Hello,

We sell toys through high-street and online shops, and we need a toy quadcopter with a tilting camera. Buyers are teenagers and parents who want what a grown-up camera drone does, and its looks: glossy white, with a silver two-lens camera hanging underneath. It is a cheap product, and we expect to sell 100,000 a year.

Ready to fly, it must stay within 300 x 300 mm, propellers included, and 150 mm high. It must weigh under 250 g, which keeps it in the lightest class in most of our markets. It carries nothing but its own equipment. We want 0.18 hours of flight (just under 11 minutes) on a charge, from a 3.7 V pack like those of our other toys, at no more than 28 W in the hover. Control should reach 80 m in the open and the live picture 25 m.

The camera turns from straight ahead to straight down in about a second, and never touches the floor. With the sticks released, the craft holds its place over the floor. Lights on the arms show it at dusk. It should notice walls ahead, behind and to both sides; that sensing unit comes off and goes on without tools, and only the right way round.

It will be flown indoors and on calm days up to 25 °C, and it will be crashed. It must take a landing at ten times its weight on one foot. A propeller that meets a finger or a chair leg must give way. The pack slides out by hand, charges from a 5 V micro-USB lead, and can't be opened by a child.

We mould plastics and assemble toys by hand. Our moulds open straight, and we can pay for a side slide only where nothing else works. Assembly has screwdrivers and simple jigs.

Kind regards

The designer's answer:

**1. What the brief asks of the structure**

I aim at 170 g, but adding up the pieces gives an estimate of 195 g, so I size for that.
- Hover thrust per rotor: 0.195 × 9.81 / 4 = 0.48 N. Full thrust is taken as 0.9 N, so the craft can climb and recover.
- Landing on one foot: 10 × 0.195 × 9.81 = 19 N.
- Energy: 28 W × 0.18 h = 5.0 Wh.

**2. Rotors large enough for the hover**

Motors stand on a 140 mm square and the propellers are 130 mm across. That makes 270 mm overall and leaves 10 mm between discs. With 100 mm propellers the craft would be smaller, but hover power rises as the diameter falls: about 30% more at the rotors. With the larger ones the craft already takes an estimated 7.5 A × 3.7 V = 28 W, which is the limit.

**3. Blades that give way, not guards**

Guard rings are the usual answer to fingers and chairs. Four rings of 135 mm, 10 mm high and 1 mm thick, weigh about 18 g in ABS. Hover power grows with weight to the power 1.5, so they cost 14% more. Instead, each blade turns on a shouldered screw 5.5 mm from the shaft. It can swing 125 degrees back, and spin opens it again. The screw's shoulder is 4.9 mm long and the root 4.7 mm high, so the blade stays free when the screw is tight. Blades are glass-filled nylon (PA6-GF30), in two hands.

**4. Motors on towers of the lower shell**

Each rotor is driven directly by a bought 1503 outrunner.
- Need: about 5 mN m at 7,200 rpm in the hover and 9 mN m at 9,700 rpm, still to be measured.
- Motor: 6 mN m rated. At the 4 A limit, 2.4 mN m/A × (4 − 0.25) A = 9 mN m.
- Bearings: two MR52 on a 2 mm shaft.
- Arm: 0.9 N × 28 mm = 25 N mm at its narrowest place, a closed tube about 18 x 20 mm. Flight hardly loads it; crashes decide.

The motor seat is 12.4 mm above the seam, on four legs that reach up into a collar of the upper shell. Air and wires pass between the legs. Fins on them stand 0.15 mm from the collar, so in a crash both shells carry the motor. Three M1.6 screws from below hold it, under a snapped cap. They have dry nylon patches, because liquid locker would craze the ABS.

**5. Two shells and two loose skids**

The body is two ABS shells with 1 mm walls, parted on a level seam 85 mm above the floor. Motors, lamps, their wires, and the flight and video boards go into the open lower shell. Legs moulded onto that shell would spread outward towards the floor, and a straight mould couldn't release them. So each skid is a separate loop, moulded lying flat, with two tenons and two cross screws.

With the landing load at a foot 11 mm from the leg, 19 × 11 = 209 N mm acts on a section of 6.5 x 4.2 mm (modulus 17.4 mm³). That is 12 MPa, low for ABS.

**6. One real axis for the camera**

A three-axis gimbal needs two more drives, frames and sets of leads, and the brief asks only for tilt. The pod therefore hangs between two plastic journals in a U-shaped bracket, whose tower and drum give the gimbal look. The picture rolls with the craft; that is the price. The upper lens is a plain disc.

A 2 g servo rides in the pod and turns it against a fixed horn. Even if the whole camera group, about 18 g, hung 5 mm off the axis, it would need 0.9 mN m, and 9 mN m in a ten-fold landing. The servo gives 7 rated and 20 peak. At 100 degrees a second, 90 degrees take 0.9 s. The axis is 30 mm up and the pod's chin swings at 19.6 mm, so 10 mm stays free at the worst angle.

A second camera looks down through the bracket's floor. With the barometer, it lets the craft hold its place.

**7. A pack that a child can draw but not open**

The 1,600 mAh cell holds 5.9 Wh, of which the flight takes 85%. A 1,200 mAh cell holds 4.4 Wh, which is too little even with its lower weight. The case is flame-retardant PC-ABS, welded by ultrasound, and holds the fuse, the 1 A charger and the micro-USB socket. It is 38.6 mm wide in a 39 mm bay. Rails and keepers guide it to the blade connector, whose ears stand in slots of the lower shell, so plugging doesn't load the solder. A sprung latch holds it.

**8. A sensing head with unlike hooks**

Four infrared emitters look ahead, back and to both sides, and one receiver stands on top. The head's neck snaps into a port in the upper shell. One hook is about 7.4 mm wide and the other 5.2 mm, so it enters one way only. Two ribbed tabs free it. Its lead plugs in through a 17 mm hatch in the port.

**9. Wires, aerials and heat**

Three phase wires and a lamp pair run through each arm, in the slots of two combs below the seam, to plugs on the flight board. The pod's camera and servo leads leave by the left journal and go up the tower. The control aerial lies in an arm and the video aerial in the belly, away from each other.

Air enters at the collars and leaves by twelve belly slots and the shafts under the pack's keepers. The flight board lies over the pack. A thermistor makes the craft land when the board reaches 65 °C.

**Making, at 100,000 a year**

- Shells, skids, caps, button, bracket, pod, panels and head housing: injection-moulded ABS. Bracket and pod are sprayed silver, with journals and seats masked.
- Arm windows, dummy lens and head visor: moulded polycarbonate. Servo horn: moulded acetal. Blades: moulded PA6-GF30. Battery case: moulded PC-ABS.
- Only the lower shell (battery bay) and the battery tray (gap over the latch) need a slide. The pod caps' barbs and the bay's keepers are formed through openings that also serve as vents.
- Skid screw holes are drilled in a jig, as they run at an angle to the moulds' opening direction. They dip 6 degrees to let the driver pass under the pod.
- Pivot screws: cold-headed steel, thread rolled, blackened.
- Boards: FR4, etched and reflowed.
- Bought: motors, servo, cameras, video module, cell, infrared parts, connectors, switch and the other screws.

**Assembly**

1. Build the camera in its bracket, the head, the flight board and the pack as separate groups.
2. Screw the bracket to the lower shell from inside.
3. Fit the video module, button, lamp boards and windows, then the motors.
4. Lay the wires in the combs, screw down the flight board and plug in from above.
5. Close the shells with twelve screws from below.
6. Fit the skids, pod caps and blades.
7. Plug in the head's lead, snap the head on and slide in the pack.

For service, blades come off with a 1.5 mm hexagon key and caps with a fingernail. A new motor means opening the shells, because its plug is inside.

**Check against the brief**

- Size: met, 270 x 270 x 136 mm.
- Mass under 250 g: estimated 195 g, to be weighed. My own 170 g aim is missed by 15% and stays open: 25 g must come out of the mouldings and screws, which would also ease the hover power.
- 0.18 h at 28 W: the energy suffices; hover power to be tested.
- Control and picture range: to be tested.
- Camera travel and floor clearance: met, 90 degrees and 10 mm. Speed: 0.9 s by the servo's rating, to be tested.
- Holding place and sensing walls: to be tested.
- Lights on the arms: one lamp in each, at 12 mA behind a tinted window. Whether they show at dusk is to be tested; if not, the current must rise.
- Head without tools, one way round: met; the life of its sprung tabs is to be tested.
- Landing: the leg sees 12 MPa; sockets and shell need a drop test.
- Crashes: not shown. Arms and motor towers must be flown into a wall and dropped before release.
- Blades give way: they fold; the force on a finger is to be tested.
- 25 °C air: to be tested. The board over the pack is the warm spot.
- Pack: micro-USB: met. It is welded shut; the weld's strength is to be tested. It is drawn by hand, but each entry strains the latch by about 1.5 × 1.9 × 0.8 / 10.5² = 2.1%, high for repeated use of PC-ABS. The latch must become thinner or longer, then be cycled.
- Cheap: not costed. Brushless motors and the number of screws weigh most against it.
- Screwdrivers and simple jigs: missed. The pack needs an ultrasonic welder, and cell, connectors and infrared parts need soldering. Either these groups are bought in finished, or the client must be asked for the equipment.

design.py (build123d, millimetres) builds the pieces and their assembly, and ends with product, the parts list, where each made piece names the folder of its shop programs. Its other words: bodies: what moves as one, the first standing still; joins: how the copies of a body hold; joints: a tree, each at 0 in the pose drawn; after: joints that move first; followers: pushed along until they touch; cables: drawn only; order: each copy with the way it comes from, and how far; show: about six seconds of the product at work; set: formed after fitting; comes_out: pulls right out; limbs: a latch, tab or flap that bends as part of its piece; yearly: how many are made in a year; spec: the ratings, loads, sizes and flows of such a product; drives: what moves each axis; balances: it walks, flies, swims or balances. Part 1 of 3:

FILE: design.py
"""Toy camera quadcopter: X shell, four outrunners with folding blades, tilting camera, infrared head. The nose points to -y."""

import functools
import math

from build123d import *


# Shell; heights count from the seam
SEAM = 85  # seam above the floor
SPAN = 140  # between neighbouring motors
ARM = SPAN / math.sqrt(2)
ARM_ANGLES = (-135, -45, 45, 135)  # front left, front right, rear right, rear left
WALL = 1
DRAFT = 1
RIB_DRAFT = 0.5
RIB, SKIN_RIB = 0.9, 0.5  # at the tip; behind a glossy face the root stays at 0.6 of the wall
LIP_HIGH, LIP_INSET, LIP_PLAY = 0.9, 0.55, 0.1
POD_R = 16.6
# Frames of half an arm: place on the spine; rim along and across the arm; crown and keel; fullness above and below
FRAMES = [
    (0, 22.6, 22.6, 22.8, -24.7, 0.55, 0.8),
    (22, 33, 15.4, 19.8, -23.8, 0.52, 0.68),
    (42, 46, 11.3, 16.2, -19, 0.48, 0.6),
    (57, 58, 9.5, 13, -14.3, 0.48, 0.56),
    (71, 71, 9.2, 9.8, -10, 0.48, 0.58),
    (84, 83, 12.2, 10.3, -11.5, 0.5, 0.66),
    (93, 92, 15.3, 13, -12.7, 0.5, 0.72),
    (ARM, ARM, POD_R, 14.2, -12.8, 0.52, 0.75),
]
UPPER_RIBS = ((44, 10), (57, 7), (77, 4.5))  # along the arm, free edge
COMBS, COMB_TOP = (61, 76), -0.5  # ribs of the lower shell that hold the arm's wires under the seam
COMB_SLOT_AT, COMB_SLOT_W, COMB_SLOT_FLOOR = 5, 1.8, -5.4
COLLAR_D, COLLAR_BORE, COLLAR_TOP = 23.2, 20, 14.5
WINDOW_W, WINDOW_TOP = 13.6, 6.6
WINDOW_THICK, WINDOW_TONGUE = 2.4, 1.4
POD_SCREW_R, POD_SCREW_ANGLE, POD_SCREW_NOTCH = 12.8, 52, 0.7  # the notch draws each counterbore outward, and cores out the wall there
ARM_SCREW = 68
BOSS_D, PILOT_D, CLEAR_D, HEAD_BORE, TUBE_D = 3.6, 1.35, 1.9, 3.6, 5.6  # for 1.7 tapping screws
SKIN_BOSS_D = 3.2  # behind a glossy face
SMALL_PILOT, SMALL_CLEAR, SMALL_BORE = 1.1, 1.6, 2.9  # for 1.4 tapping screws
SCREW_FLOOR = 1.2
SEAT, SEAT_THICK = 12.4, 1.4  # motor seat
WELL_FOOT_R, WELL_TOP_R, WELL_GAP = 7.6, 6.7, 5.4  # open tower under the motor
FIN_ANGLES = (POD_SCREW_ANGLE, -POD_SCREW_ANGLE, 135, -135)  # a fin and a gusset on each leg of the tower
FIN_PLAY, FIN_RISE = 0.15, 1.3  # in the collar and round the motor's base; height over the seat
CAP_SEAT, CAP_LEDGE = -12.1, -10.7
CAP_R, CAP_DEEP = 9.2, 6
CAP_HOOK_R, CAP_CATCH, CAP_BARB = WELL_FOOT_R - 0.2, CAP_LEDGE - CAP_SEAT - 0.2, 0.6
BELLY_W, BELLY_FRONT, BELLY_REAR, BELLY_BOTTOM = 49, -26, 33.5, -25.5
BELLY_NOSE_W, BELLY_CORNER = 28, -18
STEP_FRONT, STEP_REAR, STEP_BOTTOM = -12.5, 19.5, -27.7
RECESS_W, RECESS_BACK = 41, 26
BAY_W, BAY_TOP, BAY_FLOOR = 39, -4.7, -17
KEY_NOTCH_W, KEY_NOTCH_TOP = 8.4, -3
CORNER_SLOT_X, CORNER_SLOT_W, CORNER_SLOT_Z = 18.5, 2, (-3.2, -2.2)  # over the corners of the bay
LATCH_NOTCH_W, LATCH_SILL = 10.6, -21.2
RAIL_X, GUIDE_FRONT = 16, -20  # rails under the pack and walls beside it
KEEPERS, KEEPER_OVER, KEEPER_RAMP = ((-18.5, -14), (-5, -0.5), (10.5, 17)), 1.6, 0.6  # from y to y: they reach over the pack, and the board lies on them
LEAD_SLOT_Y, LEAD_SLOT_W, LEAD_SLOT_FLOOR = 5.2, 1.4, -24  # the leads of servo and video module leave the bay here
VENT_W, VENT_PITCH, VENT_COUNT, VENT_ROWS = 1.6, 3, 3, ((-18.5, 8), (-2, 15))  # in the belly, each side of the sprue: y and length of each row
SOCKET_AT, SOCKET_D, SOCKET_BOTTOM = 36, 14.6, -21.7
TENON_AT, TENON_L, TENON_W, TENON_H = (38.7, 36.1), 8.4, 4.4, 6
CROSS_SCREW_Z, CROSS_SINK_D, CROSS_HEAD_D = -19.1, 2.7, 2.4
CROSS_HOLE_DEEP, CROSS_PILOT_DEEP, CROSS_SCREW_L = 2.8, 7.5, 5
CROSS_SCREW_DIP = 6  # degrees, so that the driver passes 5 under the pod's cap
PORT_W, PORT_L, PORT_R, PORT_Y, PORT_FLOOR = 29.3, 36.8, 11.15, 0.5, 17
HEAD_LEAD_AT, PORT_HATCH, PEG_Y, PEG_TOP = (0, 8), 17, -8, 21.5
BUTTON_AT, BUTTON_D, BUTTON_SEAT, BUTTON_END = (-24.2, -24.3), 5, -9.2, -22.5
BUTTON_FLANGE, BUTTON_GAP = 1.2, 0.4

# Skid: centre line from the socket down to the rail (x, y, z), width and thickness
SKID_LINE = [
    (39.4, 36.6, 63.3, 11.8, 7),
    (40.4, 39, 55, 10.2, 6.4),
    (41.4, 40.7, 47, 8.4, 5.4),
    (42.8, 42.7, 35, 6.8, 4.6),
    (44.2, 43.7, 23, 6.5, 4.2),
    (44.9, 43.6, 16, 6.5, 4.2),
]
SKID_TRACK, SKID_RAIL_Z, SKID_BEND = 90, 6.8, 9.2
FOOT_Y, FOOT_L, FOOT_W = 32.7, 8.8, 3

# Motor, size 1503; heights count from its seat
MOTOR_BASE_D, MOTOR_BASE_H, MOTOR_TUBE_D, MOTOR_TUBE_H = 15, 2.8, 6.2, 8.6
MOTOR_HOLE_R, MOTOR_SCREW, MOTOR_SCREW_L, MOTOR_FLANGE_D = 4.5, 1.6, 4, 4
STATOR_D, STATOR_H, STATOR_Z, STATOR_TEETH = 15, 3, 4.8, 9
BELL_D, BELL_BOTTOM, BELL_TOP, BELL_WALL, BELL_CROWN = 19, 3.6, 11.3, 0.6, 2.1
HUB_D, HUB_H = 3.6, 1
SHAFT_D, BEARING_D, BEARING_W = 2, 5, 2.5  # bearing MR52
PIVOT_R = 5.5
PIVOT_SHOULDER_D, PIVOT_SHOULDER_L, PIVOT_HEAD_D, PIVOT_HEAD_H, PIVOT_THREAD, PIVOT_THREAD_L = 2.6, 4.9, 5.8, 0.9, 1.6, 2.1
PIVOT_PITCH, PIVOT_KEY, PIVOT_KEY_DEEP = 0.35, 1.5, 1.3  # M1.6, 1.5 hexagon key
ROOT_D, ROOT_H = 6.5, 4.7
# Blade: distance from the pivot; leading and trailing edge across, their heights over the bell; thickness
BLADE = [
    (1.8, 1.8, -1.8, 3.9, 2.9, 1.6),
    (4, 3, -3.4, 4.3, 2.7, 1.6),
    (8, 4.9, -6.2, 4.9, 1.9, 1.4),
    (14, 6.2, -9, 5.3, 0.5, 1.3),
    (21, 5.9, -10.5, 4.8, -0.4, 1.2),
    (30, 4.7, -10.7, 3.3, -1.1, 1.1),
    (40, 3.2, -9.8, 1.4, -1.6, 1.1),
    (50, 1.4, -8, -0.6, -2.1, 1),
    (59.5, 0.1, -5.6, -2, -2.5, 1),
]
BLADE_EDGE, BLADE_TIP_CUT = 0.7, 3.6
FOLD_BACK, FOLD_AHEAD = 125, 132  # a blade swings so far, until it meets its partner's root
# Each rotor: sense of turn (1 anticlockwise from above), bearing of its first pivot, bearings of its two blades
ROTORS = [(1, 153, (189, 99)), (-1, 77, (201, -23)), (1, -32, (-26, 140)), (-1, 197, (221, 44))]

# Camera and bracket; sizes count from the tilt axis
TILT_AT = (0, -14.2, 30)
TILT_RANGE = (0, 90)
THIN = 1  # wall of the small housings
CAMERA_R, CAMERA_HALF_W, CAMERA_TOP_W, CAMERA_SIDE_R = 15.7, 15.1, 10.6, 8.5
CAMERA_FACE, CAMERA_CHIN, CAMERA_FACE_WALL = -15.8, -12.3, 2.3
FACE_KNEE, FACE_TOP = 0.6, CAMERA_R - 0.45
CAMERA_FRONT = [(9.8, 15.2), (14.2, 4.5), (13.2, -5), (10.4, -15.3)]
UPPER_PANEL, LOWER_PANEL = (6.6, 13.3, 10, 2.2), (11.2, -0.9, 8.9, -13.6)  # half width and height of the top edge, then of the bottom edge
PANEL_SUNK, PANEL_THICK = 0.3, 1
UPPER_LENS, LOWER_LENS, UPPER_RING_D, LOWER_RING_D = 8, -6.7, 8, 9.6
DUMMY_D, DUMMY_SUNK, DUMMY_THICK = 6.1, 0.4, 1  # the upper lens is a plain disc
MODULE_SEAT, MODULE_W, MODULE_DEEP, BARREL_D, BARREL_L = -11, 8, 3.2, 5, 4
MODULE_PLAY, MODULE_POCKET, LEAD_IN = 0.05, 1.8, 0.4
TRUNNION_R, TRUNNION_END, JOURNAL_R, JOURNAL_END, JOURNAL_PLAY = 9, 19, 4, 21.7, 0.12
CAMERA_SCREWS = ((7.8, 8.3), (-7.8, -8.3))
SERVO_L, SERVO_W, SERVO_H, SERVO_AXIS, SERVO_TOP = 16.2, 8.2, 15.5, 4.1, 9.5  # 2 g servo
CRADLE_MOUTH = 3.5
SPLINE_D, SPLINE_FLATS, SPLINE_L = 2.9, 2.1, 3
HORN_D, HORN_START, HORN_END, HORN_FLATS, KEY_RIB_X = 4.8, SERVO_TOP + 0.3, 24.2, 2.4, 23.1
RING_IN, RING_OUT, END_CAP_R, END_CAP_OUT = 19.6, 25.6, 7, 29.9
FORK_IN, FORK_OUT, FORK_TOP, FORK_BOTTOM, FORK_SEAM = 20, 25.2, 2, -7.2, -2.2
FORK_REAR, BEAM_FRONT, FORK_CHAMFER = 34.8, 21.7, 5.6
TOWER_W = 25.6
TOWER_SCREW_X, TOWER_HOLE_X, TOWER_HOLE_D = (-8.6, 3.6), -2.5, 6
SERVO_NOTCH_X, SERVO_NOTCH_L, SERVO_NOTCH_DEEP = 7.2, 6.6, 3  # passes the servo's plug
FLOW_Y, FLOW_SEAT = 26.5, FORK_BOTTOM + BARREL_L  # the downward camera, under the tower
TOWER_TOP = SEAM + STEP_BOTTOM - TILT_AT[2]
TOWER_Y = (BEAM_FRONT + FORK_REAR) / 2 - 0.5
DRUM_R, DRUM_FRONT, DRUM_Z = 11.5, 16.3, 1.5
FORK_SCREW, CAP_SCREW_X = (19.9, 28.6), 27.4

# Head; heights count from its seam
HEAD_Z = 123.5
HEAD_W, HEAD_H, HEAD_R = 24.4, 16.4, 4
HEAD_WALL = 1.2
HEAD_FRONT, HEAD_JOINT, HEAD_REAR = -14.8, -9, 15.7
WAIST_W, WAIST_L, WAIST_BOTTOM = 19.6, 26.4, -10.8
BEZEL_STEP = 0.3
VISOR_W, VISOR_H, VISOR_R = 22.8, 14.8, 3.2
EMITTER_D, EMITTER_L = 5, 8.6  # T-1 3/4 package
SLEEVE_D, SLEEVE_L, EMITTER_HOLE, RECEIVER_HOLE = 5.8, 8.2, 6, 5.3
SIDE_EMITTER_Y, RECEIVER_Y, RECEIVER_TOP = 4, -1.6, 12.8
EMITTER_TIPS = ((0, -15.6, -90), (13.9, SIDE_EMITTER_Y, 0), (0, 16.5, 90), (-13.9, SIDE_EMITTER_Y, 180))  # x, y, bearing
LEAD_PITCH, LEAD_BEND, RECEIVER_PITCH = 2.54, 1.4, 1.9
HEAD_SCREWS = ((6, -4), (-6, 9.6))
HEAD_BOARD_Z, HEAD_BOARD_W, HEAD_BOARD_FRONT, HEAD_BOARD_REAR = -6.4, 17.4, -7, 13.4
HEAD_SOCKET_AT, HEAD_SOCKET_PITCH = (3, 9.6), 1.5  # JST ZH
HEAD_SOCKET_W, HEAD_SOCKET_L, HEAD_SOCKET_H = 6, 3.5, 4.5
HEAD_PADS = [(HEAD_SOCKET_AT[0] + HEAD_SOCKET_PITCH * k, HEAD_SOCKET_AT[1]) for k in (-1, 0, 1)]
NECK_SLOPE, NECK_FOOT = 17, 18.3
TAB_W, TAB_SLIT, TAB_RIBS = 7.6, 1, (22.5, 24.5, 26.5)
HOOKS = ((0, TAB_W), (180, 5))  # bearing and width: unlike, so that the head goes in one way only
BARB, BARB_RAKE, BARB_TOP = 1, 15, PORT_FLOOR - WALL - 0.3  # the raked barb draws itself in under a pull

# Battery, lamps and boards; heights count from the seam
PACK_W, PACK_FRONT, PACK_REAR, PACK_H, PACK_WALL, PACK_FLOOR = 38.6, -24.5, 34.3, 12, 1, 0.9
PACK_NOSE = 0.6  # lead-in above and below
PACK_TONGUE, DIRECTOR_W, DIRECTOR_H, WELD_LINE = 0.4, 0.4, 0.3, 0.14  # step joint, energy director and the layer that it melts to, for ultrasonic welding
PULL_TAB_OUT, PULL_TAB_LIP = 2.5, 1.2
PACK_Z = BAY_FLOOR + 0.1 + PACK_H / 2
CELL_T, CELL_W, CELL_L, CELL_Y = 9, 35, 50, 7.8  # cell 903548 with its protection board; 0.5 is free at each end
CELL_FLOOR, CELL_TAPE = PACK_FLOOR - PACK_H / 2, 0.15  # over 1 stays free above the cell, for it to swell by 11%
LATCH_W, LATCH_ROOT, LATCH_THICK, LATCH_CATCH, LATCH_LIFT = 9.6, 12, 1.7, 0.8, 7
LATCH_UNDER = LATCH_SILL + 0.2 - PACK_Z
SWITCH_TRAVEL = 0.3
CHARGER_W, CHARGER_H, CHARGER_Y, USB_X = 35, 9, -18.7, -12.2
PUSH_RIBS, PULL_RIB, RIB_OVER = ((-15.5, -6.5), (6.5, 9.5)), (-5, 4), 1.2  # from x to x, behind and ahead of the board; they reach so far over its edge
USB_LEGS = ((-2.8, 1.075, 1.2), (0, -1.075, 1.6), (2.8, 1.075, 1.2))  # x, y and length of the slots for the shell of a Molex 105133
CELL_TAB_X, THERMISTOR_TAB_X, CHARGE_LAMP_X = 3, 6.8, 16.1
PCB = 0.8
WIRE_HOLE, LEAD_HOLE, PHASE_HOLE, BLADE_HOLE = 0.7, 0.9, 0.75, 1.7
BOARD_Z, BOARD_W, BOARD_FRONT, BOARD_REAR = -3.3, 60, -29, 23.5
BOARD_NOTCH_Y, BOARD_NOTCH_R = 1.3, 3  # the leads from the belly come up here
BOARD_SCREWS = [(x, y) for x in (-25, 25) for y in (-17.4, 20)]
PHASE_X, PHASE_Y, PHASE_PITCH = 28, {-1: -8.6, 1: 11.2}, 2  # middle pin of the front and the rear motor's socket
LAMP_SOCKET_X, LAMP_SOCKET_SHIFT = {-1: 16.2, 1: 22.4}, 1.5  # front and rear lamp
HEADER_Y, HEADER_W, HEADER_L, BLADE_X = -26.7, 9, 3.6, 2.5  # battery header
EAR_X, EAR_THICK, EAR_PLAY, CRADLE_TOP = 6.3, 1.2, 0.08, -6.5  # its two ears stand in slots of the lower shell
SIGNAL_SOCKETS = (HEAD_LEAD_AT, (-4.2, 20.4), (4.2, 20.4))  # head, video, servo
BAROMETER_AT, AERIAL_AT = (-14, -22), (22, -26.5)
VIDEO_W, VIDEO_L, VIDEO_Y, VIDEO_Z, VIDEO_SCREW_X = 29, 18, -2, -22.1, 12
LAMP_AT, LAMP_W, LAMP_BOTTOM, LAMP_TOP = 10, 9, -4, 6.4
WINDOW_STOP = 12.9
LAMP_PAD_Z, LAMP_PAD_X = -1.2, 1.2

UP = (Align.CENTER, Align.CENTER, Align.MIN)
DOWN = (Align.CENTER, Align.CENTER, Align.MAX)


def lean(height, angle=DRAFT):
    return abs(height) * math.tan(math.radians(angle))


def polar(r, angle):
    return r * math.cos(math.radians(angle)), r * math.sin(math.radians(angle))


def post(d, root, tip, draft=RIB_DRAFT):
    """A round boss or core pin, d across at its tip and thicker towards its root."""
    plane = Plane((0, 0, root), x_dir=(1, 0, 0), z_dir=(0, 0, tip - root))
    if not draft:
        return Solid.make_cylinder(d / 2, abs(tip - root), plane)
    return Solid.make_cone(d / 2 + lean(tip - root, draft), d / 2, abs(tip - root), plane)


def rib(x0, x1, y0, y1, root, tip, draft=RIB_DRAFT):
    """A rib or pocket, x0 to x1 by y0 to y1 at its tip and thicker towards its root."""
    ends = [Wire.make_polygon([(x0 - g, y0 - g, z), (x1 + g, y0 - g, z), (x1 + g, y1 + g, z), (x0 - g, y1 + g, z)]) for z, g in ((root, lean(tip - root, draft)), (tip, 0))]
    return Solid.make_loft(ends, ruled=True)


def arms(along=0.0):
    """A frame on each arm, x pointing outward."""
    return [Rot(0, 0, angle) * Pos(along, 0) for angle in ARM_ANGLES]


def between(rows, at):
    """The row at a place between the given ones, on a smooth curve through them; each row starts with its place."""
    k = max(i for i in range(len(rows) - 1) if i == 0 or rows[i][0] <= at)
    a, b, before, after = rows[k], rows[k + 1], rows[max(k - 1, 0)], rows[min(k + 2, len(rows) - 1)]
    step = b[0] - a[0]
    t = (at - a[0]) / step
    return [(1 + 2 * t) * (1 - t) ** 2 * p + t * t * (3 - 2 * t) * q + step * t * (1 - t) * ((1 - t) * (q - o) / (b[0] - before[0]) - t * (r - p) / (after[0] - a[0]))
            for o, p, q, r in zip(before, a, b, after)]


# ---------------------------------------------------------------- shell

def frame_poles(side, inset):
    """Each frame as the four poles of a curve from the rim to the spine: above the seam (side 1) or below (-1), inset from the skin."""
    heights = [frame[3] if side > 0 else frame[4] for frame in FRAMES]
    curves = []
    for k, (spine, along, across, _, _, above, below) in enumerate(FRAMES):
        i, j = max(k - 1, 0), min(k + 1, len(FRAMES) - 1)
        start, out = Vector(spine, 0), Vector(along - spine, across)
        square, slope = 1, 0
        if i < k < j:
            square = out.normalized().cross(Vector(FRAMES[j][1] - FRAMES[i][1], FRAMES[j][2] - FRAMES[i][2]).normalized()).length
            slope = (heights[j] - heights[i]) / (FRAMES[j][0] - FRAMES[i][0])
        out -= out.normalized() * inset / square
        rise, full = Vector(0, 0, heights[k] - side * inset * math.hypot(1, slope)), above if side > 0 else below
        curves.append([start + out, start + out - out.normalized() * lean(rise.Z * full, 1.5) + rise * full, start + out * full + rise, start + rise])
    return curves


def patch_poles(side, inset):
    """The 4 x 4 poles of the patches that blend from frame to frame."""
    curves = frame_poles(side, inset)
    steps = [(b[1] + b[0] - a[1] - a[0]) / 2 for a, b in zip(FRAMES, FRAMES[1:])]
    rates = [[(q - p) / step for p, q in zip(a, b)] for a, b, step in zip(curves, curves[1:], steps)]
    first = [Vector(1, -1).normalized() * rate.length for rate in rates[0][:3]] + [Vector(rates[0][3].X, 0)]
    inner = [[(p * h + q * g) / (g + h) for p, q in zip(a, b)] for a, b, g, h in zip(rates, rates[1:], steps, steps[1:])]
    ways = [first, *inner, [Vector(rate.X, 0) for rate in rates[-1]]]
    return [[a, [p + w * step / 3 for p, w in zip(a, u)], [p - w * step / 3 for p, w in zip(b, v)], b] for a, b, u, v, step in zip(curves, curves[1:], ways, ways[1:], steps)]


def on_arm(point, angle, hand=1):
    return Vector(point.X, hand * point.Y, point.Z).rotate(Axis.Z, angle)


@functools.cache
def seam_outline(inset=0.0):
    """The X in plan."""
    edges = [Edge.make_bezier(*[on_arm(row[0], angle, hand) for row in patch]) for patch in patch_poles(1, inset) for angle in ARM_ANGLES for hand in (1, -1)]
    r = POD_R - inset
    edges += [Edge.make_three_point_arc(*[on_arm(p, angle) for p in (Vector(ARM, -r), Vector(ARM + r, 0), Vector(ARM, r))]) for angle in ARM_ANGLES]
    return Face(Wire.combine(edges)[0])


@functools.cache
def skin(side, inset=0.0, past=0.0):
    """Half of the X body as one solid; it runs straight on past the seam by past."""
    faces = [Face.make_bezier_surface([[on_arm(p, angle, hand) for p in row] for row in patch]) for patch in patch_poles(side, inset) for angle in ARM_ANGLES for hand in (1, -1)]
    for angle in ARM_ANGLES:
        pod = Edge.make_bezier(*[on_arm(p, angle, -1) for p in frame_poles(side, inset)[-1]])
        faces.append(Face.revolve(pod, 180, Axis((*polar(ARM, angle), 0), (0, 0, 1))))
    if past:
        faces += [Face.extrude(edge, (0, 0, -side * past)) for edge in seam_outline(inset).edges()]
    return Solid(Shell([*faces, Pos(0, 0, -side * past) * seam_outline(inset)])).fix()


def pod_screws():
    return [pod * Rot(0, 0, hand * POD_SCREW_ANGLE) * Pos(POD_SCREW_R, 0) for pod in arms(ARM) for hand in (1, -1)]


def shell_screws():
    return pod_screws() + arms(ARM_SCREW)


def port_outline(grow, z):
    with BuildSketch(Plane.XY.offset(z)) as outline:
        with Locations((0, PORT_Y)):
            RectangleRounded(PORT_W + 2 * grow, PORT_L + 2 * grow, PORT_R + grow)
    return outline.sketch


def window_notch():
    return rib(11, 20, -WINDOW_W / 2, WINDOW_W / 2, -2, WINDOW_TOP, 3)


def collar_bore():
    return post(COLLAR_BORE, 6, COLLAR_TOP + 1)


@functools.cache
def make_upper_shell():
    with BuildPart() as fittings:
        extrude(port_outline(WALL, PORT_FLOOR - WALL), amount=8, taper=-DRAFT)
        with Locations(*pod_screws()):
            add(rib(0, 5, -SKIN_RIB / 2, SKIN_RIB / 2, 9, LIP_HIGH + 0.4))  # ties the boss to the wall
        with Locations(*shell_screws()):  # each boss is cored right down to the skin
            add(post(SKIN_BOSS_D, 11, 0))
            add(post(PILOT_D - 0.1, -1, 12), mode=Mode.SUBTRACT)
        with Locations(*arms()):
            for along, edge in UPPER_RIBS:
                add(rib(along - SKIN_RIB / 2, along + SKIN_RIB / 2, -12, 12, edge + 8, edge))
        with Locations(*arms(ARM)):
            add(rib(LAMP_AT, LAMP_AT + 1.5, -RIB / 2, RIB / 2, 12, LAMP_TOP + 0.3))  # keeps the lamp board down
    with BuildPart() as hook_slot:  # its outer edge is raked like the barb
        with BuildSketch(Plane.XZ):
            edge, under = PORT_W / 2 - 0.05, PORT_FLOOR - WALL
            Polygon((edge - 2.7, under - 1), (edge + 1.2, under - 1), (edge + 1.2, under + lean(1.2, BARB_RAKE)), (edge, under), (edge, PORT_FLOOR + 1), (edge - 2.7, PORT_FLOOR + 1), align=None)
        extrude(amount=TAB_W, both=True)
    with BuildPart() as room:
        add(skin(1, WALL))
        extrude(Pos(0, 0, -1) * seam_outline(LIP_INSET - LIP_PLAY), amount=1 + LIP_HIGH + LIP_PLAY, dir=(0, 0, 1))
        add(fittings.part, mode=Mode.SUBTRACT)
    with BuildPart() as shell:
        add(skin(1))
        with Locations(*arms(ARM)):
            add(post(COLLAR_D, 7, COLLAR_TOP, DRAFT))
        add(room.part, mode=Mode.SUBTRACT)
        with Locations(*arms(ARM)):
            add([collar_bore(), window_notch()], mode=Mode.SUBTRACT)
        # Port for the head: a pocket with slots for its two hooks, and a hatch through which a finger seats its plug
        extrude(port_outline(0, PORT_FLOOR), amount=8, taper=-DRAFT, mode=Mode.SUBTRACT)
        for bearing, width in HOOKS:
            add(Pos(0, PORT_Y) * Rot(0, 0, bearing) * (hook_slot.part & rib(0, PORT_W, -width / 2 - 0.3, width / 2 + 0.3, 0, SEAM, 0)), mode=Mode.SUBTRACT)
        with BuildSketch(Plane.XY.offset(PORT_FLOOR)):
            with Locations(HEAD_LEAD_AT):
                RectangleRounded(PORT_HATCH, PORT_HATCH, 5)
        extrude(amount=2, both=True, mode=Mode.SUBTRACT)
        add(Pos(0, PEG_Y) * post(2.6, PORT_FLOOR - 0.5, PEG_TOP, 2))  # sprue stub
    return shell.part


def belly(inset=0.0):
    """The box under the battery."""
    x, nose, slant = BELLY_W / 2 - inset, BELLY_NOSE_W / 2 - inset / 3, BELLY_CORNER + inset / 2
    with BuildPart() as box:
        with BuildSketch(Plane.XY.offset(BELLY_BOTTOM + inset)):
            Polygon((-nose, BELLY_FRONT + inset), (nose, BELLY_FRONT + inset), (x, slant), (x, BELLY_REAR - inset), (-x, BELLY_REAR - inset), (-x, slant), align=None)
        extrude(amount=17, taper=-DRAFT)
        add(rib(0.3 - x, x - 0.3, STEP_FRONT + inset, STEP_REAR - inset, BELLY_BOTTOM + inset + 0.5, STEP_BOTTOM + inset, 2))
    return box.part


def from_behind(width, bottom, top, front, draft=RIB_DRAFT):
    """A pocket that is drawn towards the rear."""
    return Rot(-90, 0, 0) * rib(-width / 2, width / 2, -top, -bottom, 130, front, draft)


def bay_mouth():
    """The recess for the end of the battery, its opening with a lead-in, the two notches and the two corner slots."""
    inner = RECESS_BACK - WALL - 0.2
    funnel = Rot(-90, 0, 0) * rib(-BAY_W / 2, BAY_W / 2, 0.5 - BAY_TOP, -BAY_FLOOR, RECESS_BACK + 0.1, RECESS_BACK - 0.6, 30)
    return [from_behind(RECESS_W, BELLY_BOTTOM - 6, BAY_TOP + 0.1, RECESS_BACK), from_behind(BAY_W, BAY_FLOOR, BAY_TOP, inner), funnel,
            from_behind(KEY_NOTCH_W, BAY_TOP - 1, KEY_NOTCH_TOP, RECESS_BACK), from_behind(LATCH_NOTCH_W, LATCH_SILL, BAY_FLOOR + 1, inner),
            *[Pos(side * CORNER_SLOT_X, 0) * from_behind(CORNER_SLOT_W, *CORNER_SLOT_Z, BELLY_REAR - 1.5) for side in (1, -1)]]


def across(side, inner, outer):
    return sorted((side * inner, side * outer))


def keeper_windows():
    """The shaft under each keeper, through which it is moulded; it vents the bay, and the rear right one passes the servo's plug."""
    foot, windows = STEP_BOTTOM - 1, []
    flare = lean(BAY_TOP - foot, 2)
    for front, rear in KEEPERS:
        with BuildPart() as side_view:
            with BuildSketch(Plane.YZ):
                Polygon((front - 0.1 - flare, foot), (rear + 0.1 + flare, foot), (rear + 0.1, BAY_TOP + KEEPER_RAMP), (rear - 3 * KEEPER_RAMP, BAY_TOP), (front - 0.1, BAY_TOP), align=None)
            extrude(amount=BAY_W, both=True)
        windows += [side_view.part & rib(*across(side, RAIL_X + RIB / 2, BAY_W / 2 + 0.05), -40, 40, foot - 1, BOARD_Z) for side in (1, -1)]
    return windows


def bay_guides():
    """Rails, walls and keepers lead the pack from the mouth to the header."""
    with BuildPart() as guides:
        for side in (1, -1):
            add(rib(*across(side, RAIL_X - RIB / 2, RAIL_X + RIB / 2), PACK_FRONT + 2, RECESS_BACK, STEP_BOTTOM, BAY_FLOOR))
            add(rib(*across(side, BAY_W / 2, BAY_W / 2 + RIB), GUIDE_FRONT, RECESS_BACK, STEP_BOTTOM, BAY_TOP - 0.2))
            for front, rear in KEEPERS:
                add(rib(*across(side, BAY_W / 2 - KEEPER_OVER, BAY_W / 2 + RIB - 0.05), front, rear, BAY_TOP - 0.4, BOARD_Z))
        for x0, x1 in ((-BAY_W, 0), (BAY_W / 2 - 1, BAY_W)):
            add(rib(x0, x1, LEAD_SLOT_Y - LEAD_SLOT_W / 2, LEAD_SLOT_Y + LEAD_SLOT_W / 2, BOARD_Z, LEAD_SLOT_FLOOR), mode=Mode.SUBTRACT)
    return guides.part


def header_cradle():
    """Takes the push and the pull of the pack off the header's solder joints."""
    body, ear, slot = HEADER_W / 2 + 0.15, EAR_X + EAR_PLAY, EAR_THICK / 2 + EAR_PLAY
    with BuildPart() as cradle:
        for side in (1, -1):
            add(rib(*across(side, body, ear + RIB), HEADER_Y - slot - RIB, HEADER_Y + slot + RIB, BELLY_BOTTOM, CRADLE_TOP))
            add(rib(*across(side, ear + 0.1, ear + 0.1 + SKIN_RIB), HEADER_Y - 8, HEADER_Y, BELLY_BOTTOM, CRADLE_TOP - 0.3))
        add(rib(-ear, ear, HEADER_Y - slot, HEADER_Y + slot, CRADLE_TOP + 1, PACK_Z - 3), mode=Mode.SUBTRACT)
    return cradle.part


def well(top):
    """The open room under a motor seat."""
    slope = math.degrees(math.atan((WELL_FOOT_R - WELL_TOP_R) / (SEAT - SEAT_THICK - CAP_LEDGE)))
    return post(2 * (WELL_TOP_R - lean(top - SEAT + SEAT_THICK, slope)), CAP_SEAT - 3, top, slope)


def motor_tower():
    """The motor's seat on four finned legs; air, light and wires pass between them. The fins centre the motor and lean on the upper shell's collar."""
    foot, top, inner, outer = CAP_LEDGE - 0.3, SEAT + FIN_RISE, MOTOR_BASE_D / 2 + FIN_PLAY, COLLAR_BORE / 2 - FIN_PLAY
    with BuildPart() as gaps:
        with PolarLocations(0, 4):
            add(rib(4, 10, -WELL_GAP / 2, WELL_GAP / 2, SEAT + 1, CAP_LEDGE))
        add(well(SEAT + 2), mode=Mode.SUBTRACT)
    with BuildPart() as fin:
        with BuildSketch(Plane.XZ):
            Polygon((WELL_TOP_R, foot), (outer + lean(top - foot, RIB_DRAFT), foot), (outer, top - 0.6), (outer - 0.6, top), (inner + 0.4, top), (inner, top - 0.6), (inner - 0.02, SEAT - 0.2), (WELL_TOP_R, SEAT - 0.2), align=None)
        extrude(amount=RIB, both=True)
        add(rib(0, COLLAR_BORE, -0.35, 0.35, foot - 1, top + 1), mode=Mode.INTERSECT)
    with BuildPart() as tower:
        add(post(2 * (WELL_TOP_R + WALL), foot, SEAT, 3))
        add([Rot(0, 0, angle) * fin.part for angle in FIN_ANGLES])
        add([*gaps.solids(), well(SEAT - SEAT_THICK)], mode=Mode.SUBTRACT)
        with Locations((0, 0, SEAT)):
            Hole(2.3, 2)
            with PolarLocations(MOTOR_HOLE_R, 3):
                Hole(0.9, 2)
    return tower.part


def corners():
    return [(sx, sy) for sx in (1, -1) for sy in (1, -1)]


def tenon_shape(grow, root, tip, draft=RIB_DRAFT):
    with BuildPart() as tenon:
        with BuildSketch(Plane.XY.offset(root)):
            SlotOverall(TENON_L + 2 * grow, TENON_W + 2 * grow, rotation=90)
        extrude(amount=tip - root, taper=draft)
    return tenon.part


def socket_holes(grow=0.0):
    """The holes for the skids' tenons, or with grow the sleeves round them."""
    return [Pos(sx * TENON_AT[0], sy * TENON_AT[1]) * tenon_shape(0.13 + grow, SOCKET_BOTTOM - 1, SOCKET_BOTTOM + TENON_H + 0.4 + grow) for sx, sy in corners()]


def socket_bosses(inset=0.0):
    return [Pos(sx * SOCKET_AT, sy * SOCKET_AT) * post(SOCKET_D - 2 * inset, -8, SOCKET_BOTTOM + inset, DRAFT) for sx, sy in corners()]


def cross_screw_frames():
    """On the mouth of each skid screw's hole, z pointing out along the arm and a little down."""
    return [arm * Pos(SOCKET_AT * math.sqrt(2) + SOCKET_D / 2 + lean(CROSS_SCREW_Z - SOCKET_BOTTOM), 0, CROSS_SCREW_Z) * Rot(0, 90 + CROSS_SCREW_DIP, 0) for arm in arms()]


def pod_screw_notches():
    with BuildPart() as notch:
        with BuildSketch(Plane.XY.offset(-SCREW_FLOOR)):
            with Locations((POD_SCREW_NOTCH / 2, 0)):
                SlotCenterToCenter(POD_SCREW_NOTCH, HEAD_BORE)
        extrude(amount=-14, taper=-RIB_DRAFT)
    return [place * notch.part for place in pod_screws()]


@functools.cache
def make_lower_shell(drilled=True):
    floor = STEP_BOTTOM + WALL
    with BuildPart() as fittings:
        with Locations(*shell_screws()):
            add(post(TUBE_D, -14, 0))
        with Locations(*pod_screws()):
            add(rib(0, 5, -2.2, 2.2, -14, -0.2))  # ties the tube to the wall
        with Locations(*arms()):
            for along in COMBS:
                add(rib(along - SKIN_RIB / 2, along + SKIN_RIB / 2, -12, 12, -15, COMB_TOP))
                for side in (1, -1):
                    add(rib(along - 1, along + 1, *across(side, COMB_SLOT_AT - COMB_SLOT_W / 2, COMB_SLOT_AT + COMB_SLOT_W / 2), 0, COMB_SLOT_FLOOR), mode=Mode.SUBTRACT)
        with Locations(*arms(ARM)):
            add(post(19.6, CAP_SEAT - 1, CAP_LEDGE, 3))
            add([Rot(0, 0, angle) * rib(WELL_FOOT_R + 0.5, POD_R + 1, -SKIN_RIB / 2, SKIN_RIB / 2, -14, COMB_TOP) for angle in FIN_ANGLES])  # gussets from the tower to the wall
        add(socket_holes(RIB))
        for sx, sy in corners():  # joins each sleeve to the outer wall of its socket
            add(rib(*across(sx, TENON_AT[0] - 1.5, SOCKET_AT + 7), *across(sy, SOCKET_AT - 7, SOCKET_AT + 7), SOCKET_BOTTOM, SOCKET_BOTTOM + TENON_H + 0.4 + RIB))
        # Bay: rear wall, guides and the cradle of the header
        add(rib(-RECESS_W / 2 - WALL, RECESS_W / 2 + WALL, RECESS_BACK - WALL, 45, STEP_BOTTOM, BAY_TOP + 0.2 + WALL))
        add(rib(-KEY_NOTCH_W / 2 - WALL, KEY_NOTCH_W / 2 + WALL, RECESS_BACK - WALL + 0.1, 45, BAY_TOP, KEY_NOTCH_TOP + WALL))
        add([*bay_guides().solids(), *header_cradle().solids()])
        for x, y in BOARD_SCREWS:
            add(Pos(x, y) * post(SKIN_BOSS_D + 0.2, STEP_BOTTOM, BOARD_Z))
            add(rib(*sorted((x, math.copysign(BAY_W / 2 + RIB / 2, x))), y - RIB / 2, y + RIB / 2, STEP_BOTTOM, BAY_TOP - 1))
        with Locations((VIDEO_SCREW_X, VIDEO_Y), (-VIDEO_SCREW_X, VIDEO_Y)):
            add(post(BOSS_D, STEP_BOTTOM, VIDEO_Z))
        with Locations(BUTTON_AT):
            add(post(BUTTON_D + 2.6, STEP_BOTTOM, BUTTON_SEAT))
    with BuildPart() as lamp_holder:  # it also backs the window's tongue
        for side in (1, -1):
            add(rib(LAMP_AT - RIB - 0.1, WINDOW_STOP, *sorted((side * 3.6, side * (LAMP_W / 2 + 0.2 + RIB))), CAP_LEDGE - 0.5, 0))
        add(rib(LAMP_AT - 0.05, LAMP_AT + PCB + 0.15, -LAMP_W / 2 - 0.15, LAMP_W / 2 + 0.15, 1, LAMP_BOTTOM), mode=Mode.SUBTRACT)
    with BuildPart() as room:
        add([skin(-1, WALL, LIP_HIGH + 1), belly(WALL), *socket_bosses(WALL)])
        add(fittings.part, mode=Mode.SUBTRACT)
        with Locations(*arms(ARM)):
            add(lamp_holder.part, mode=Mode.SUBTRACT)
    with BuildPart() as shell:
        add([skin(-1), belly()])
        extrude(seam_outline(LIP_INSET), amount=LIP_HIGH, dir=(0, 0, 1))
        with Locations(*arms(ARM)):  # no lip at the windows
            add(rib(WINDOW_STOP, POD_R + 1, -WINDOW_W / 2 - 0.6, WINDOW_W / 2 + 0.6, LIP_HIGH + 1, 0), mode=Mode.SUBTRACT)
        add(socket_bosses())
        add(room.part, mode=Mode.SUBTRACT)
        add(bay_mouth(), mode=Mode.SUBTRACT)
        add(keeper_windows(), mode=Mode.SUBTRACT)
        with Locations(*arms(ARM)):
            add([well(SEAT - SEAT_THICK), post(2 * CAP_R + 0.3, CAP_SEAT - 2, CAP_SEAT, 10)], mode=Mode.SUBTRACT)
            add(motor_tower())
        add(pod_screw_notches() + [arm * post(HEAD_BORE, -15, -SCREW_FLOOR) for arm in arms(ARM_SCREW)], mode=Mode.SUBTRACT)
        with Locations(*shell_screws()):
            add(post(CLEAR_D, -2, 0.5, 0), mode=Mode.SUBTRACT)
        add(socket_holes(), mode=Mode.SUBTRACT)
        if drilled:
            with Locations(*cross_screw_frames()):
                add([post(SMALL_CLEAR, 0.5, -CROSS_HOLE_DEEP, 0), post(SMALL_CLEAR - 0.2, 0.3, (SMALL_CLEAR - 0.2 - CROSS_SINK_D) / 2, 45)], mode=Mode.SUBTRACT)
        with Locations(*BOARD_SCREWS):
            add(post(PILOT_D - 0.1, BOARD_Z + 1, BOARD_Z - 10), mode=Mode.SUBTRACT)
        with Locations((VIDEO_SCREW_X, VIDEO_Y), (-VIDEO_SCREW_X, VIDEO_Y)):
            add(post(PILOT_D, VIDEO_Z + 1, floor - 0.2), mode=Mode.SUBTRACT)
        with Locations(BUTTON_AT):
            add(post(BUTTON_D + 0.4, STEP_BOTTOM, BUTTON_SEAT + 0.1), mode=Mode.SUBTRACT)
        with Locations((0, TILT_AT[1] + TOWER_Y, floor)):  # over the camera tower: its spigot and two screws
            with Locations((TOWER_HOLE_X, 0)):
                Hole(TOWER_HOLE_D / 2 + THIN + 0.1, 2)
            with Locations(*[(x, 0) for x in TOWER_SCREW_X]):
                Hole(CLEAR_D / 2, 2)
        with BuildSketch(Plane.XY.offset(STEP_BOTTOM)):  # vents: the rotors' wash enters at the collars and leaves here
            for y, length in VENT_ROWS:
                with Locations(*[(side * (k + 1) * VENT_PITCH, y) for side in (1, -1) for k in range(VENT_COUNT)]):
                    SlotOverall(length, VENT_W, rotation=90)
        extrude(amount=4, mode=Mode.SUBTRACT)
    return shell.part


def pod_dome(inset):
    with BuildPart() as dome:
        with BuildSketch(Plane.XZ):
            with BuildLine():
                curve = Bezier(*[(p.Y, p.Z) for p in frame_poles(1, inset)[-1]])
                Polyline(curve @ 1, (0, 0), curve @ 0)
            make_face()
        revolve(axis=Axis.Z)
    return dome.part


def window_frame():
    return rib(11.6, 20, 0.1 - WINDOW_W / 2, WINDOW_W / 2 - 0.1, -2, WINDOW_TOP - 0.2, 3)


def window_room():
    """Behind the window: room for the lamp board."""
    return pod_dome(WINDOW_THICK) + post(2 * (LAMP_AT + 2), -1, COLLAR_TOP)


@functools.cache
def make_arm_window():
    """Sits in the notch of the upper shell; its tongue stands behind the lower shell's wall."""
    with BuildPart() as window:
        add(pod_dome(0))
        add(window_room(), mode=Mode.SUBTRACT)
        with BuildSketch():
            Circle(POD_R - WALL - 0.15)
            Circle(POD_R - WINDOW_THICK, mode=Mode.SUBTRACT)
        extrude(amount=-WINDOW_TONGUE)
        add(window_frame(), mode=Mode.INTERSECT)
    return window.part


def cap_body(inset=0.0):
    r, deep = CAP_R - inset, CAP_DEEP - inset
    with BuildPart() as dome:
        with BuildSketch(Plane.XZ):
            with BuildLine():
                Polyline((0, -deep), (0, 0), (r, 0), (r - 0.1, -0.6))
                Bezier((r - 0.1, -0.6), (0.78 * r, -0.75 * deep), (0.55 * r, -deep), (0, -deep))
            make_face()
        revolve(axis=Axis.Z)
    return dome.part


def cap_vents():
    """The vent under each hook, through which the 45 degree back of its barb is moulded; a nail in it prises the cap off."""
    top = CAP_CATCH + CAP_BARB
    with BuildPart() as vent:
        with BuildSketch(Plane.XZ):
            Polygon((0, -CAP_DEEP), (CAP_R + 2, -CAP_DEEP), (CAP_R + 2, top), (CAP_HOOK_R + CAP_BARB, top), (CAP_HOOK_R - 1, CAP_CATCH - 1), align=None)
        extrude(amount=3, both=True)
        add(rib(CAP_HOOK_R, CAP_R + 1, -2.3, 2.3, -CAP_DEEP, top + 0.1, 1.5), mode=Mode.INTERSECT)
    return [Rot(0, 0, angle) * vent.part for angle in ARM_ANGLES]


@functools.cache
def make_pod_cap():
    face, top = CAP_HOOK_R, CAP_CATCH + 2.3
    with BuildPart() as hook:
        with BuildSketch(Plane.XZ):
            Polygon((face - 1.25, -3.6), (face + CAP_BARB, -1), (face + CAP_BARB, CAP_CATCH + CAP_BARB + 0.3), (face - 0.2, top), (face - 0.95, top), align=None)
        extrude(amount=2, both=True)
        add(rib(0, CAP_R, -1.6, 1.6, -4, top + 1, DRAFT), mode=Mode.INTERSECT)
    with BuildPart() as cap:
        add(cap_body())
        add(cap_body(THIN + 0.1), mode=Mode.SUBTRACT)
        with PolarLocations(0, 4, 45):
            add(hook.part)
        add(cap_vents(), mode=Mode.SUBTRACT)
    return cap.part


@functools.cache
def make_power_button():
    with BuildPart() as button:
        add(post(BUTTON_D - 0.2, 0, BUTTON_END - BUTTON_SEAT))
        fillet(button.edges().sort_by(Axis.Z)[0], 0.8)
        Cylinder(BUTTON_D / 2 + 1, BUTTON_FLANGE, align=UP)
        add(post(2.4, BUTTON_FLANGE + 0.5, BUTTON_END - BUTTON_SEAT + 1.4), mode=Mode.SUBTRACT)
    return button.part


# ---------------------------------------------------------------- skid

def skid_sections():
    """Centre, heading, width and thickness, from the socket to the middle of the rail."""
    rows = [(-z, x, y, w, t) for x, y, z, w, t in SKID_LINE]
    x, y, z, width, thick = SKID_LINE[-1]
    top, out = SKID_LINE[0][2], []
    for k in range(10):
        depth, cx, cy, w, t = between(rows, -top + (top - z) * k / 9)
        out.append((Vector(cx, cy, -depth), Vector(0, 0, -1), w, t))
    for angle in (22.5, 45, 67.5, 90):
        c, s = polar(1, angle)
        out.append((Vector(x + (SKID_TRACK / 2 - x) * s, y - SKID_BEND * (1 - c), z - (z - SKID_RAIL_Z) * s), Vector(0, -s, -c), width, thick))
    for share in (0.87, 0.7, 0.5, 0.3, 0.1):
        out.append((Vector(SKID_TRACK / 2, (y - SKID_BEND) * share, SKID_RAIL_Z), Vector(0, -1, 0), width, thick))
    return out


def skid_pockets():
    """The thick top of each leg is cored from the inner side."""
    pockets = []
    for side in (1, -1):
        with BuildPart() as pocket:
            with BuildSketch(Plane.YZ.offset(46)) as shape:
                Polygon(*[(side * y, z) for y, z in ((34.4, 60.8), (39.2, 46), (41.4, 34), (43.6, 34), (42.4, 46), (39.8, 60.8))][::side], align=None)
                fillet(shape.vertices(), 0.6)
            extrude(amount=-13, taper=-DRAFT)
            with BuildSketch(Plane.XZ):  # its floor leans with the leg
                Polygon((39.3, 64), (42.6, 28), (50, 28), (50, 64), align=None)
            extrude(amount=60, both=True, mode=Mode.SUBTRACT)
        pockets.append(pocket.part)
    return pockets


def skid_screw_frames():
    return [Pos(0, 0, SEAM) * frame for frame in cross_screw_frames()[1:3]]


@functools.cache
def make_skid(drilled=True):
    half = skid_sections()
    other = [(Vector(c.X, -c.Y, c.Z), Vector(0, way.Y, -way.Z), w, t) for c, way, w, t in half[::-1]]
    with BuildPart() as skid:
        for centre, way, width, thick in half + other:
            with BuildSketch(Plane(centre, x_dir=(1, 0, 0), z_dir=way)):
                Ellipse(width / 2, thick / 2, rotation=90)
        loft()
        for side in (1, -1):
            add(Pos(TENON_AT[0], side * TENON_AT[1]) * tenon_shape(0, SEAM + SOCKET_BOTTOM, SEAM + SOCKET_BOTTOM + TENON_H))
        with BuildSketch(Plane.YZ.offset(SKID_TRACK / 2)):
            with Locations((FOOT_Y, SKID_RAIL_Z / 2), (-FOOT_Y, SKID_RAIL_Z / 2)):
                RectangleRounded(FOOT_L, SKID_RAIL_Z, 0.8)
        extrude(amount=FOOT_W / 2, both=True)
        add(skid_pockets(), mode=Mode.SUBTRACT)
        if drilled:
            with Locations(*skid_screw_frames()):
                add(post(SMALL_PILOT, 1, -CROSS_PILOT_DEEP, 0), mode=Mode.SUBTRACT)
    return skid.part

# ---------------------------------------------------------------- motor and propeller

def make_motor_base():
    with BuildPart() as base:
        Cylinder(MOTOR_BASE_D / 2, MOTOR_BASE_H, align=UP)
        chamfer(base.edges().filter_by(GeomType.CIRCLE), 0.3)
        with PolarLocations(MOTOR_BASE_D / 2, 3, 60):
            Cylinder(2.6, MOTOR_BASE_H, align=UP, mode=Mode.SUBTRACT)  # open between three spokes
        Cylinder(MOTOR_TUBE_D / 2, MOTOR_TUBE_H, align=UP)
        Cylinder(BEARING_D / 2 - 0.4, MOTOR_TUBE_H, align=UP, mode=Mode.SUBTRACT)
        for z in (0, MOTOR_TUBE_H - BEARING_W):
            with Locations((0, 0, z)):
                Cylinder(BEARING_D / 2, BEARING_W, align=UP, mode=Mode.SUBTRACT)
        with PolarLocations(MOTOR_HOLE_R, 3):
            Cylinder(MOTOR_SCREW / 2, MOTOR_BASE_H, align=UP, mode=Mode.SUBTRACT)
    return base.part


def make_motor_stator():
    with BuildPart() as stator:
        with BuildSketch(Plane.XY.offset(STATOR_Z)):
            Circle(STATOR_D / 2)
            Circle(STATOR_D / 2 - 0.6, mode=Mode.SUBTRACT)
            with PolarLocations(STATOR_D / 2, STATOR_TEETH):
                Rectangle(3, 1.1, mode=Mode.SUBTRACT)
            with PolarLocations(STATOR_D / 2 - 2.2, STATOR_TEETH, 180 / STATOR_TEETH):
                Rectangle(3.8, 1.2)
            Circle(MOTOR_TUBE_D / 2 + 0.8)
            Circle(MOTOR_TUBE_D / 2, mode=Mode.SUBTRACT)
        extrude(amount=STATOR_H)
    return stator.part


def make_motor_winding():
    with BuildPart() as winding:  # nine coils and the ring of wire that links them
        with BuildPart(mode=Mode.PRIVATE) as coil:
            with BuildSketch(Plane.YZ.offset(MOTOR_TUBE_D / 2 + 0.9)):
                RectangleRounded(2.7, STATOR_H + 1.8, 1.1)
                Rectangle(1.2, STATOR_H, mode=Mode.SUBTRACT)
            extrude(amount=2.7)
        with Locations((0, 0, STATOR_Z + STATOR_H / 2)):
            with PolarLocations(0, STATOR_TEETH, 180 / STATOR_TEETH):
                add(coil.part)
        with BuildSketch(Plane.XY.offset(STATOR_Z - 1.2)):
            Circle(6.3)
            Circle(4.8, mode=Mode.SUBTRACT)
        extrude(amount=0.7)
    return winding.part


def make_motor_bearing():
    with BuildPart() as bearing:  # MR52
        Cylinder(BEARING_D / 2, BEARING_W, align=UP)
        Cylinder(SHAFT_D / 2 + 0.02, BEARING_W, align=UP, mode=Mode.SUBTRACT)
        for z in (0, BEARING_W):
            with BuildSketch(Plane.XY.offset(z)):
                Circle(BEARING_D / 2 - 0.4)
                Circle(SHAFT_D / 2 + 0.4, mode=Mode.SUBTRACT)
            extrude(amount=0.15, both=True, mode=Mode.SUBTRACT)
    return bearing.part


def make_motor_bell():
    with BuildPart() as bell:
        with Locations((0, 0, BELL_BOTTOM)):
            Cylinder(BELL_D / 2, BELL_TOP - BELL_BOTTOM, align=UP)
            chamfer(bell.edges().sort_by(Axis.Z)[-1], 0.3)
            Cylinder(BELL_D / 2 - BELL_WALL, BELL_TOP - BELL_BOTTOM, align=UP, mode=Mode.SUBTRACT)
    return bell.part


def make_motor_crown():
    """The black top of the bell, which carries the blades."""
    with BuildPart() as crown:
        with Locations((0, 0, BELL_TOP)):
            Cylinder(BELL_D / 2 - BELL_WALL, BELL_CROWN, align=DOWN)
            Cylinder(HUB_D / 2, HUB_H, align=UP)
        with Locations((0, 0, MOTOR_TUBE_H + 0.03)):
            Cylinder(SHAFT_D / 2 + 0.4, 1, align=UP)  # bears on the upper inner ring
        with Locations((0, 0, BELL_TOP + HUB_H)):
            Hole(SHAFT_D / 2, 5)
            with PolarLocations(PIVOT_R, 2):
                Hole(PIVOT_THREAD / 2, 4)
            for bearing in (70, 110):
                with PolarLocations(6, 2, bearing):
                    Hole(1.4, 4)  # vents
    return crown.part


def make_motor_magnets():
    with BuildPart() as magnets:  # twelve poles
        with BuildSketch(Plane.XY.offset(STATOR_Z - 0.5)):
            Circle(BELL_D / 2 - BELL_WALL)
            Circle(STATOR_D / 2 + 0.25, mode=Mode.SUBTRACT)
            with PolarLocations(STATOR_D / 2 + 0.4, 12):
                Rectangle(1.2, 0.6, mode=Mode.SUBTRACT)
        extrude(amount=STATOR_H + 1)
    return magnets.part


def make_motor_shaft():
    with BuildPart() as shaft:
        with Locations((0, 0, -1.1)):
            Cylinder(SHAFT_D / 2, BELL_TOP + HUB_H + 1.4, align=UP)
        chamfer(shaft.edges().filter_by(GeomType.CIRCLE), 0.2)
        with BuildSketch(Plane.XY.offset(-0.43)):  # groove for the clip
            Circle(SHAFT_D)
            Circle(0.75, mode=Mode.SUBTRACT)
        extrude(amount=0.4, mode=Mode.SUBTRACT)
    return shaft.part


def make_motor_clip():
    with BuildPart() as clip:  # DIN 6799 1.5
        with BuildSketch(Plane.XY.offset(-0.43)):
            Circle(1.9)
            Circle(0.75, mode=Mode.SUBTRACT)
            Rectangle(3, 1.25, align=(Align.MIN, Align.CENTER), mode=Mode.SUBTRACT)
        extrude(amount=0.4)
    return clip.part


def blade_stations(hand):
    """Leading edge, crown of the chord and trailing edge, and the thickness, at steps that widen from root to tip."""
    first, last = BLADE[0][0], BLADE[-1][0]
    rows = [between(BLADE, first + (last - first) * (k / 15) ** 1.25) for k in range(16)]
    out = []
    for x, lead, trail, lead_z, trail_z, thick in rows:
        a, b = Vector(x, hand * lead, lead_z), Vector(x, hand * trail, trail_z)
        out.append((a, (a + b) / 2 + Vector(0, 0, 0.04 * (lead - trail)), b, thick))
    return out


def blade_bore():
    return post(PIVOT_SHOULDER_D + 0.2, -1, ROOT_H + 0.5)


@functools.cache
def blade(hand):
    land = Vector(0, 0, BLADE_EDGE / 2)
    sections = []
    for lead, middle, trail, thick in blade_stations(hand):
        half = Vector(0, 0, thick / 2)
        sections.append(Face(Wire([Edge.make_three_point_arc(lead + land, middle + half, trail + land), Edge.make_line(trail + land, trail - land),
                                   Edge.make_three_point_arc(trail - land, middle - half, lead - land), Edge.make_line(lead - land, lead + land)])))
    tip, lead, trail = BLADE[-1][:3]
    with BuildPart() as part:
        loft(sections)
        with BuildSketch():  # the tip is cut on a slant
            Polygon(*[(x, hand * y) for x, y in ((tip + 1, lead - 0.4), (tip - BLADE_TIP_CUT - 1, trail - 2.2), (tip + 1, trail - 2.2))][::hand], align=None)
        extrude(amount=10, both=True, mode=Mode.SUBTRACT)
        Cylinder(ROOT_D / 2, ROOT_H, align=UP)
        add(blade_bore(), mode=Mode.SUBTRACT)
    return part.part


def make_blade_ccw():
    return blade(1)


def make_blade_cw():
    return blade(-1)


def make_pivot_screw():
    """Its shoulder seats on the bell and leaves the blade 0.2 of end play."""
    with BuildPart() as screw:
        Cylinder(PIVOT_SHOULDER_D / 2, PIVOT_SHOULDER_L, align=UP)
        with Locations((0, 0, PIVOT_SHOULDER_L)):
            Cylinder(PIVOT_HEAD_D / 2, PIVOT_HEAD_H, align=UP)
        chamfer(screw.edges().sort_by(Axis.Z)[-1], 0.25)
        Cylinder(PIVOT_THREAD / 2, PIVOT_THREAD_L, align=DOWN)
        chamfer(screw.edges().sort_by(Axis.Z)[0], 0.25)
        with BuildSketch(Plane.XY.offset(PIVOT_SHOULDER_L + PIVOT_HEAD_H)):
            RegularPolygon(PIVOT_KEY / 2, 6, major_radius=False)
        extrude(amount=-PIVOT_KEY_DEEP, mode=Mode.SUBTRACT)
    return screw.part


# ---------------------------------------------------------------- camera and bracket

def along_y(shape):
    """Turns a shape's z to y, and its y to -z."""
    return Rot(-90, 0, 0) * shape


def along_x(shape):
    return Rot(0, 90, 0) * shape


def turned_about_x(profile, round_off=()):
    """A body of revolution from a half profile (x, r) that runs from the axis to the axis."""
    with BuildPart() as body:
        with BuildSketch() as section:
            Polygon(*profile, align=None)
            for k, radius in round_off:
                fillet(section.vertices().sort_by_distance((*profile[k], 0))[0], radius)
        revolve(axis=Axis.X)
    return body.part


def camera_rim(inset):
    """Upper right quarter of the pod's outline at its seam, from the top down."""
    return [(CAMERA_TOP_W - inset / 2, CAMERA_R - inset), (CAMERA_HALF_W - inset, CAMERA_SIDE_R - inset / 3)]


def camera_profile(shift, inset=0.0):
    """The pod seen from the side, its face moved back by shift."""
    with BuildPart() as profile:
        with BuildSketch(Plane.YZ) as side:
            top = FACE_TOP - inset
            Polygon((CAMERA_FACE + shift, FACE_KNEE), (CAMERA_CHIN + shift, -top), (5, -top - 3), (5, top + 3), (CAMERA_FACE + shift, top), align=None)
            if not shift:
                fillet(side.vertices().group_by(Axis.X)[0].sort_by(Axis.Y)[-1], 1.6)
                fillet(side.vertices().sort_by_distance((CAMERA_CHIN, -top, 0))[0], 1.6)
        extrude(amount=20, both=True)
    return profile.part


def trunnions(inset):
    r, end = TRUNNION_R - inset, TRUNNION_END - inset
    half = [(JOURNAL_END + 3 * inset, 0), (JOURNAL_END + 3 * inset, JOURNAL_R - inset), (end + 0.4, JOURNAL_R - inset), (end + 0.4, JOURNAL_R + 1.2 - inset), (end + 0.1, JOURNAL_R + 1.3 - inset), (end, r), (11, r)]
    if inset:
        half[3:5] = []
    return turned_about_x(half + [(-x, y) for x, y in half[::-1]], [] if inset else [(5, 0.6), (8, 0.6)])


@functools.cache
def camera_back(inset=0.0):
    half = [(CAMERA_HALF_W - inset + 0.15, 0), *camera_rim(inset)[::-1]]
    with BuildPart() as back:
        add([turned_about_x(half + [(-x, r) for x, r in half[::-1]], [(2, 2.5 - inset), (3, 2.5 - inset)]), trunnions(inset)])
        split(bisect_by=Plane.XZ, keep=Keep.BOTTOM)
    return back.part


@functools.cache
def camera_nose(inset=0.0):
    seam = camera_rim(inset) + [(x, -z) for x, z in camera_rim(inset)[::-1]]
    face = [(x - inset * dx, z - inset * dz) for (x, z), (dx, dz) in zip(CAMERA_FRONT, ((0.5, 1), (1, 0), (1, 0), (0.5, -1)))]
    sections = []
    for y, half in ((0, seam), (CAMERA_FACE - 0.5, face)):
        corners_ = [(x, y, z) for x, z in half] + [(-x, y, z) for x, z in half[::-1]]
        outline = Face(Wire.make_polygon(corners_))
        sections.append(outline.fillet_2d(2.5 - inset, [v for v in outline.vertices() if abs(v.Z) > 12]))
    with BuildPart() as nose:
        loft(sections, ruled=True)
        add(camera_profile(inset * CAMERA_FACE_WALL / THIN, inset), mode=Mode.INTERSECT)
        if not inset:
            with BuildSketch() as facets:  # the front corners are bevelled
                Polygon((11.8, CAMERA_FACE - 0.1), (17, CAMERA_FACE - 0.1), (17, CAMERA_FACE + 6), align=None)
                mirror(about=Plane.YZ)
            extrude(amount=20, both=True, mode=Mode.SUBTRACT)
        add(trunnions(inset))
        split(bisect_by=Plane.XZ, keep=Keep.TOP)
    return nose.part


def panel_shape(panel, play, front, back):
    """A trapezium on the pod's face, between two depths."""
    top_w, top, bottom_w, bottom = panel
    with BuildPart() as shape:
        with BuildSketch(Plane.XZ) as outline:
            Polygon((play - bottom_w, bottom + play), (bottom_w - play, bottom + play), (top_w - play, top - play), (play - top_w, top - play), align=None)
            fillet(outline.vertices(), 0.8 - play)
        extrude(amount=20)
        add(camera_profile(back), mode=Mode.SUBTRACT)
        if front:
            add(camera_profile(front), mode=Mode.INTERSECT)
    return shape.part


def lens_ring(z, d, grow=0.0):
    """The ring round a lens; the lower one is a cone that stands out of the sloping face."""
    tip, slope = (CAMERA_FACE - 0.1, DRAFT) if z > 0 else (CAMERA_FACE + 0.7, 16)
    return Pos(0, 0, z) * along_y(post(d + 2 * grow - 2 * lean(2.6, slope) * (z < 0), MODULE_SEAT - 0.5, tip, slope))


LENSES = ((UPPER_LENS, UPPER_RING_D), (LOWER_LENS, LOWER_RING_D))


def module_seat(root):
    """The block that carries a camera module, whose seat is z = 0."""
    half = MODULE_W / 2 + MODULE_PLAY + RIB
    return rib(-half, half, -half, half, root, MODULE_POCKET)


def module_pocket():
    """Its square pocket, with a lead-in; it keeps the horizon level."""
    half = MODULE_W / 2 + MODULE_PLAY
    return [rib(-half, half, -half, half, MODULE_POCKET + 1, 0), rib(-half, half, -half, half, MODULE_POCKET + 0.1, MODULE_POCKET - LEAD_IN, 40)]
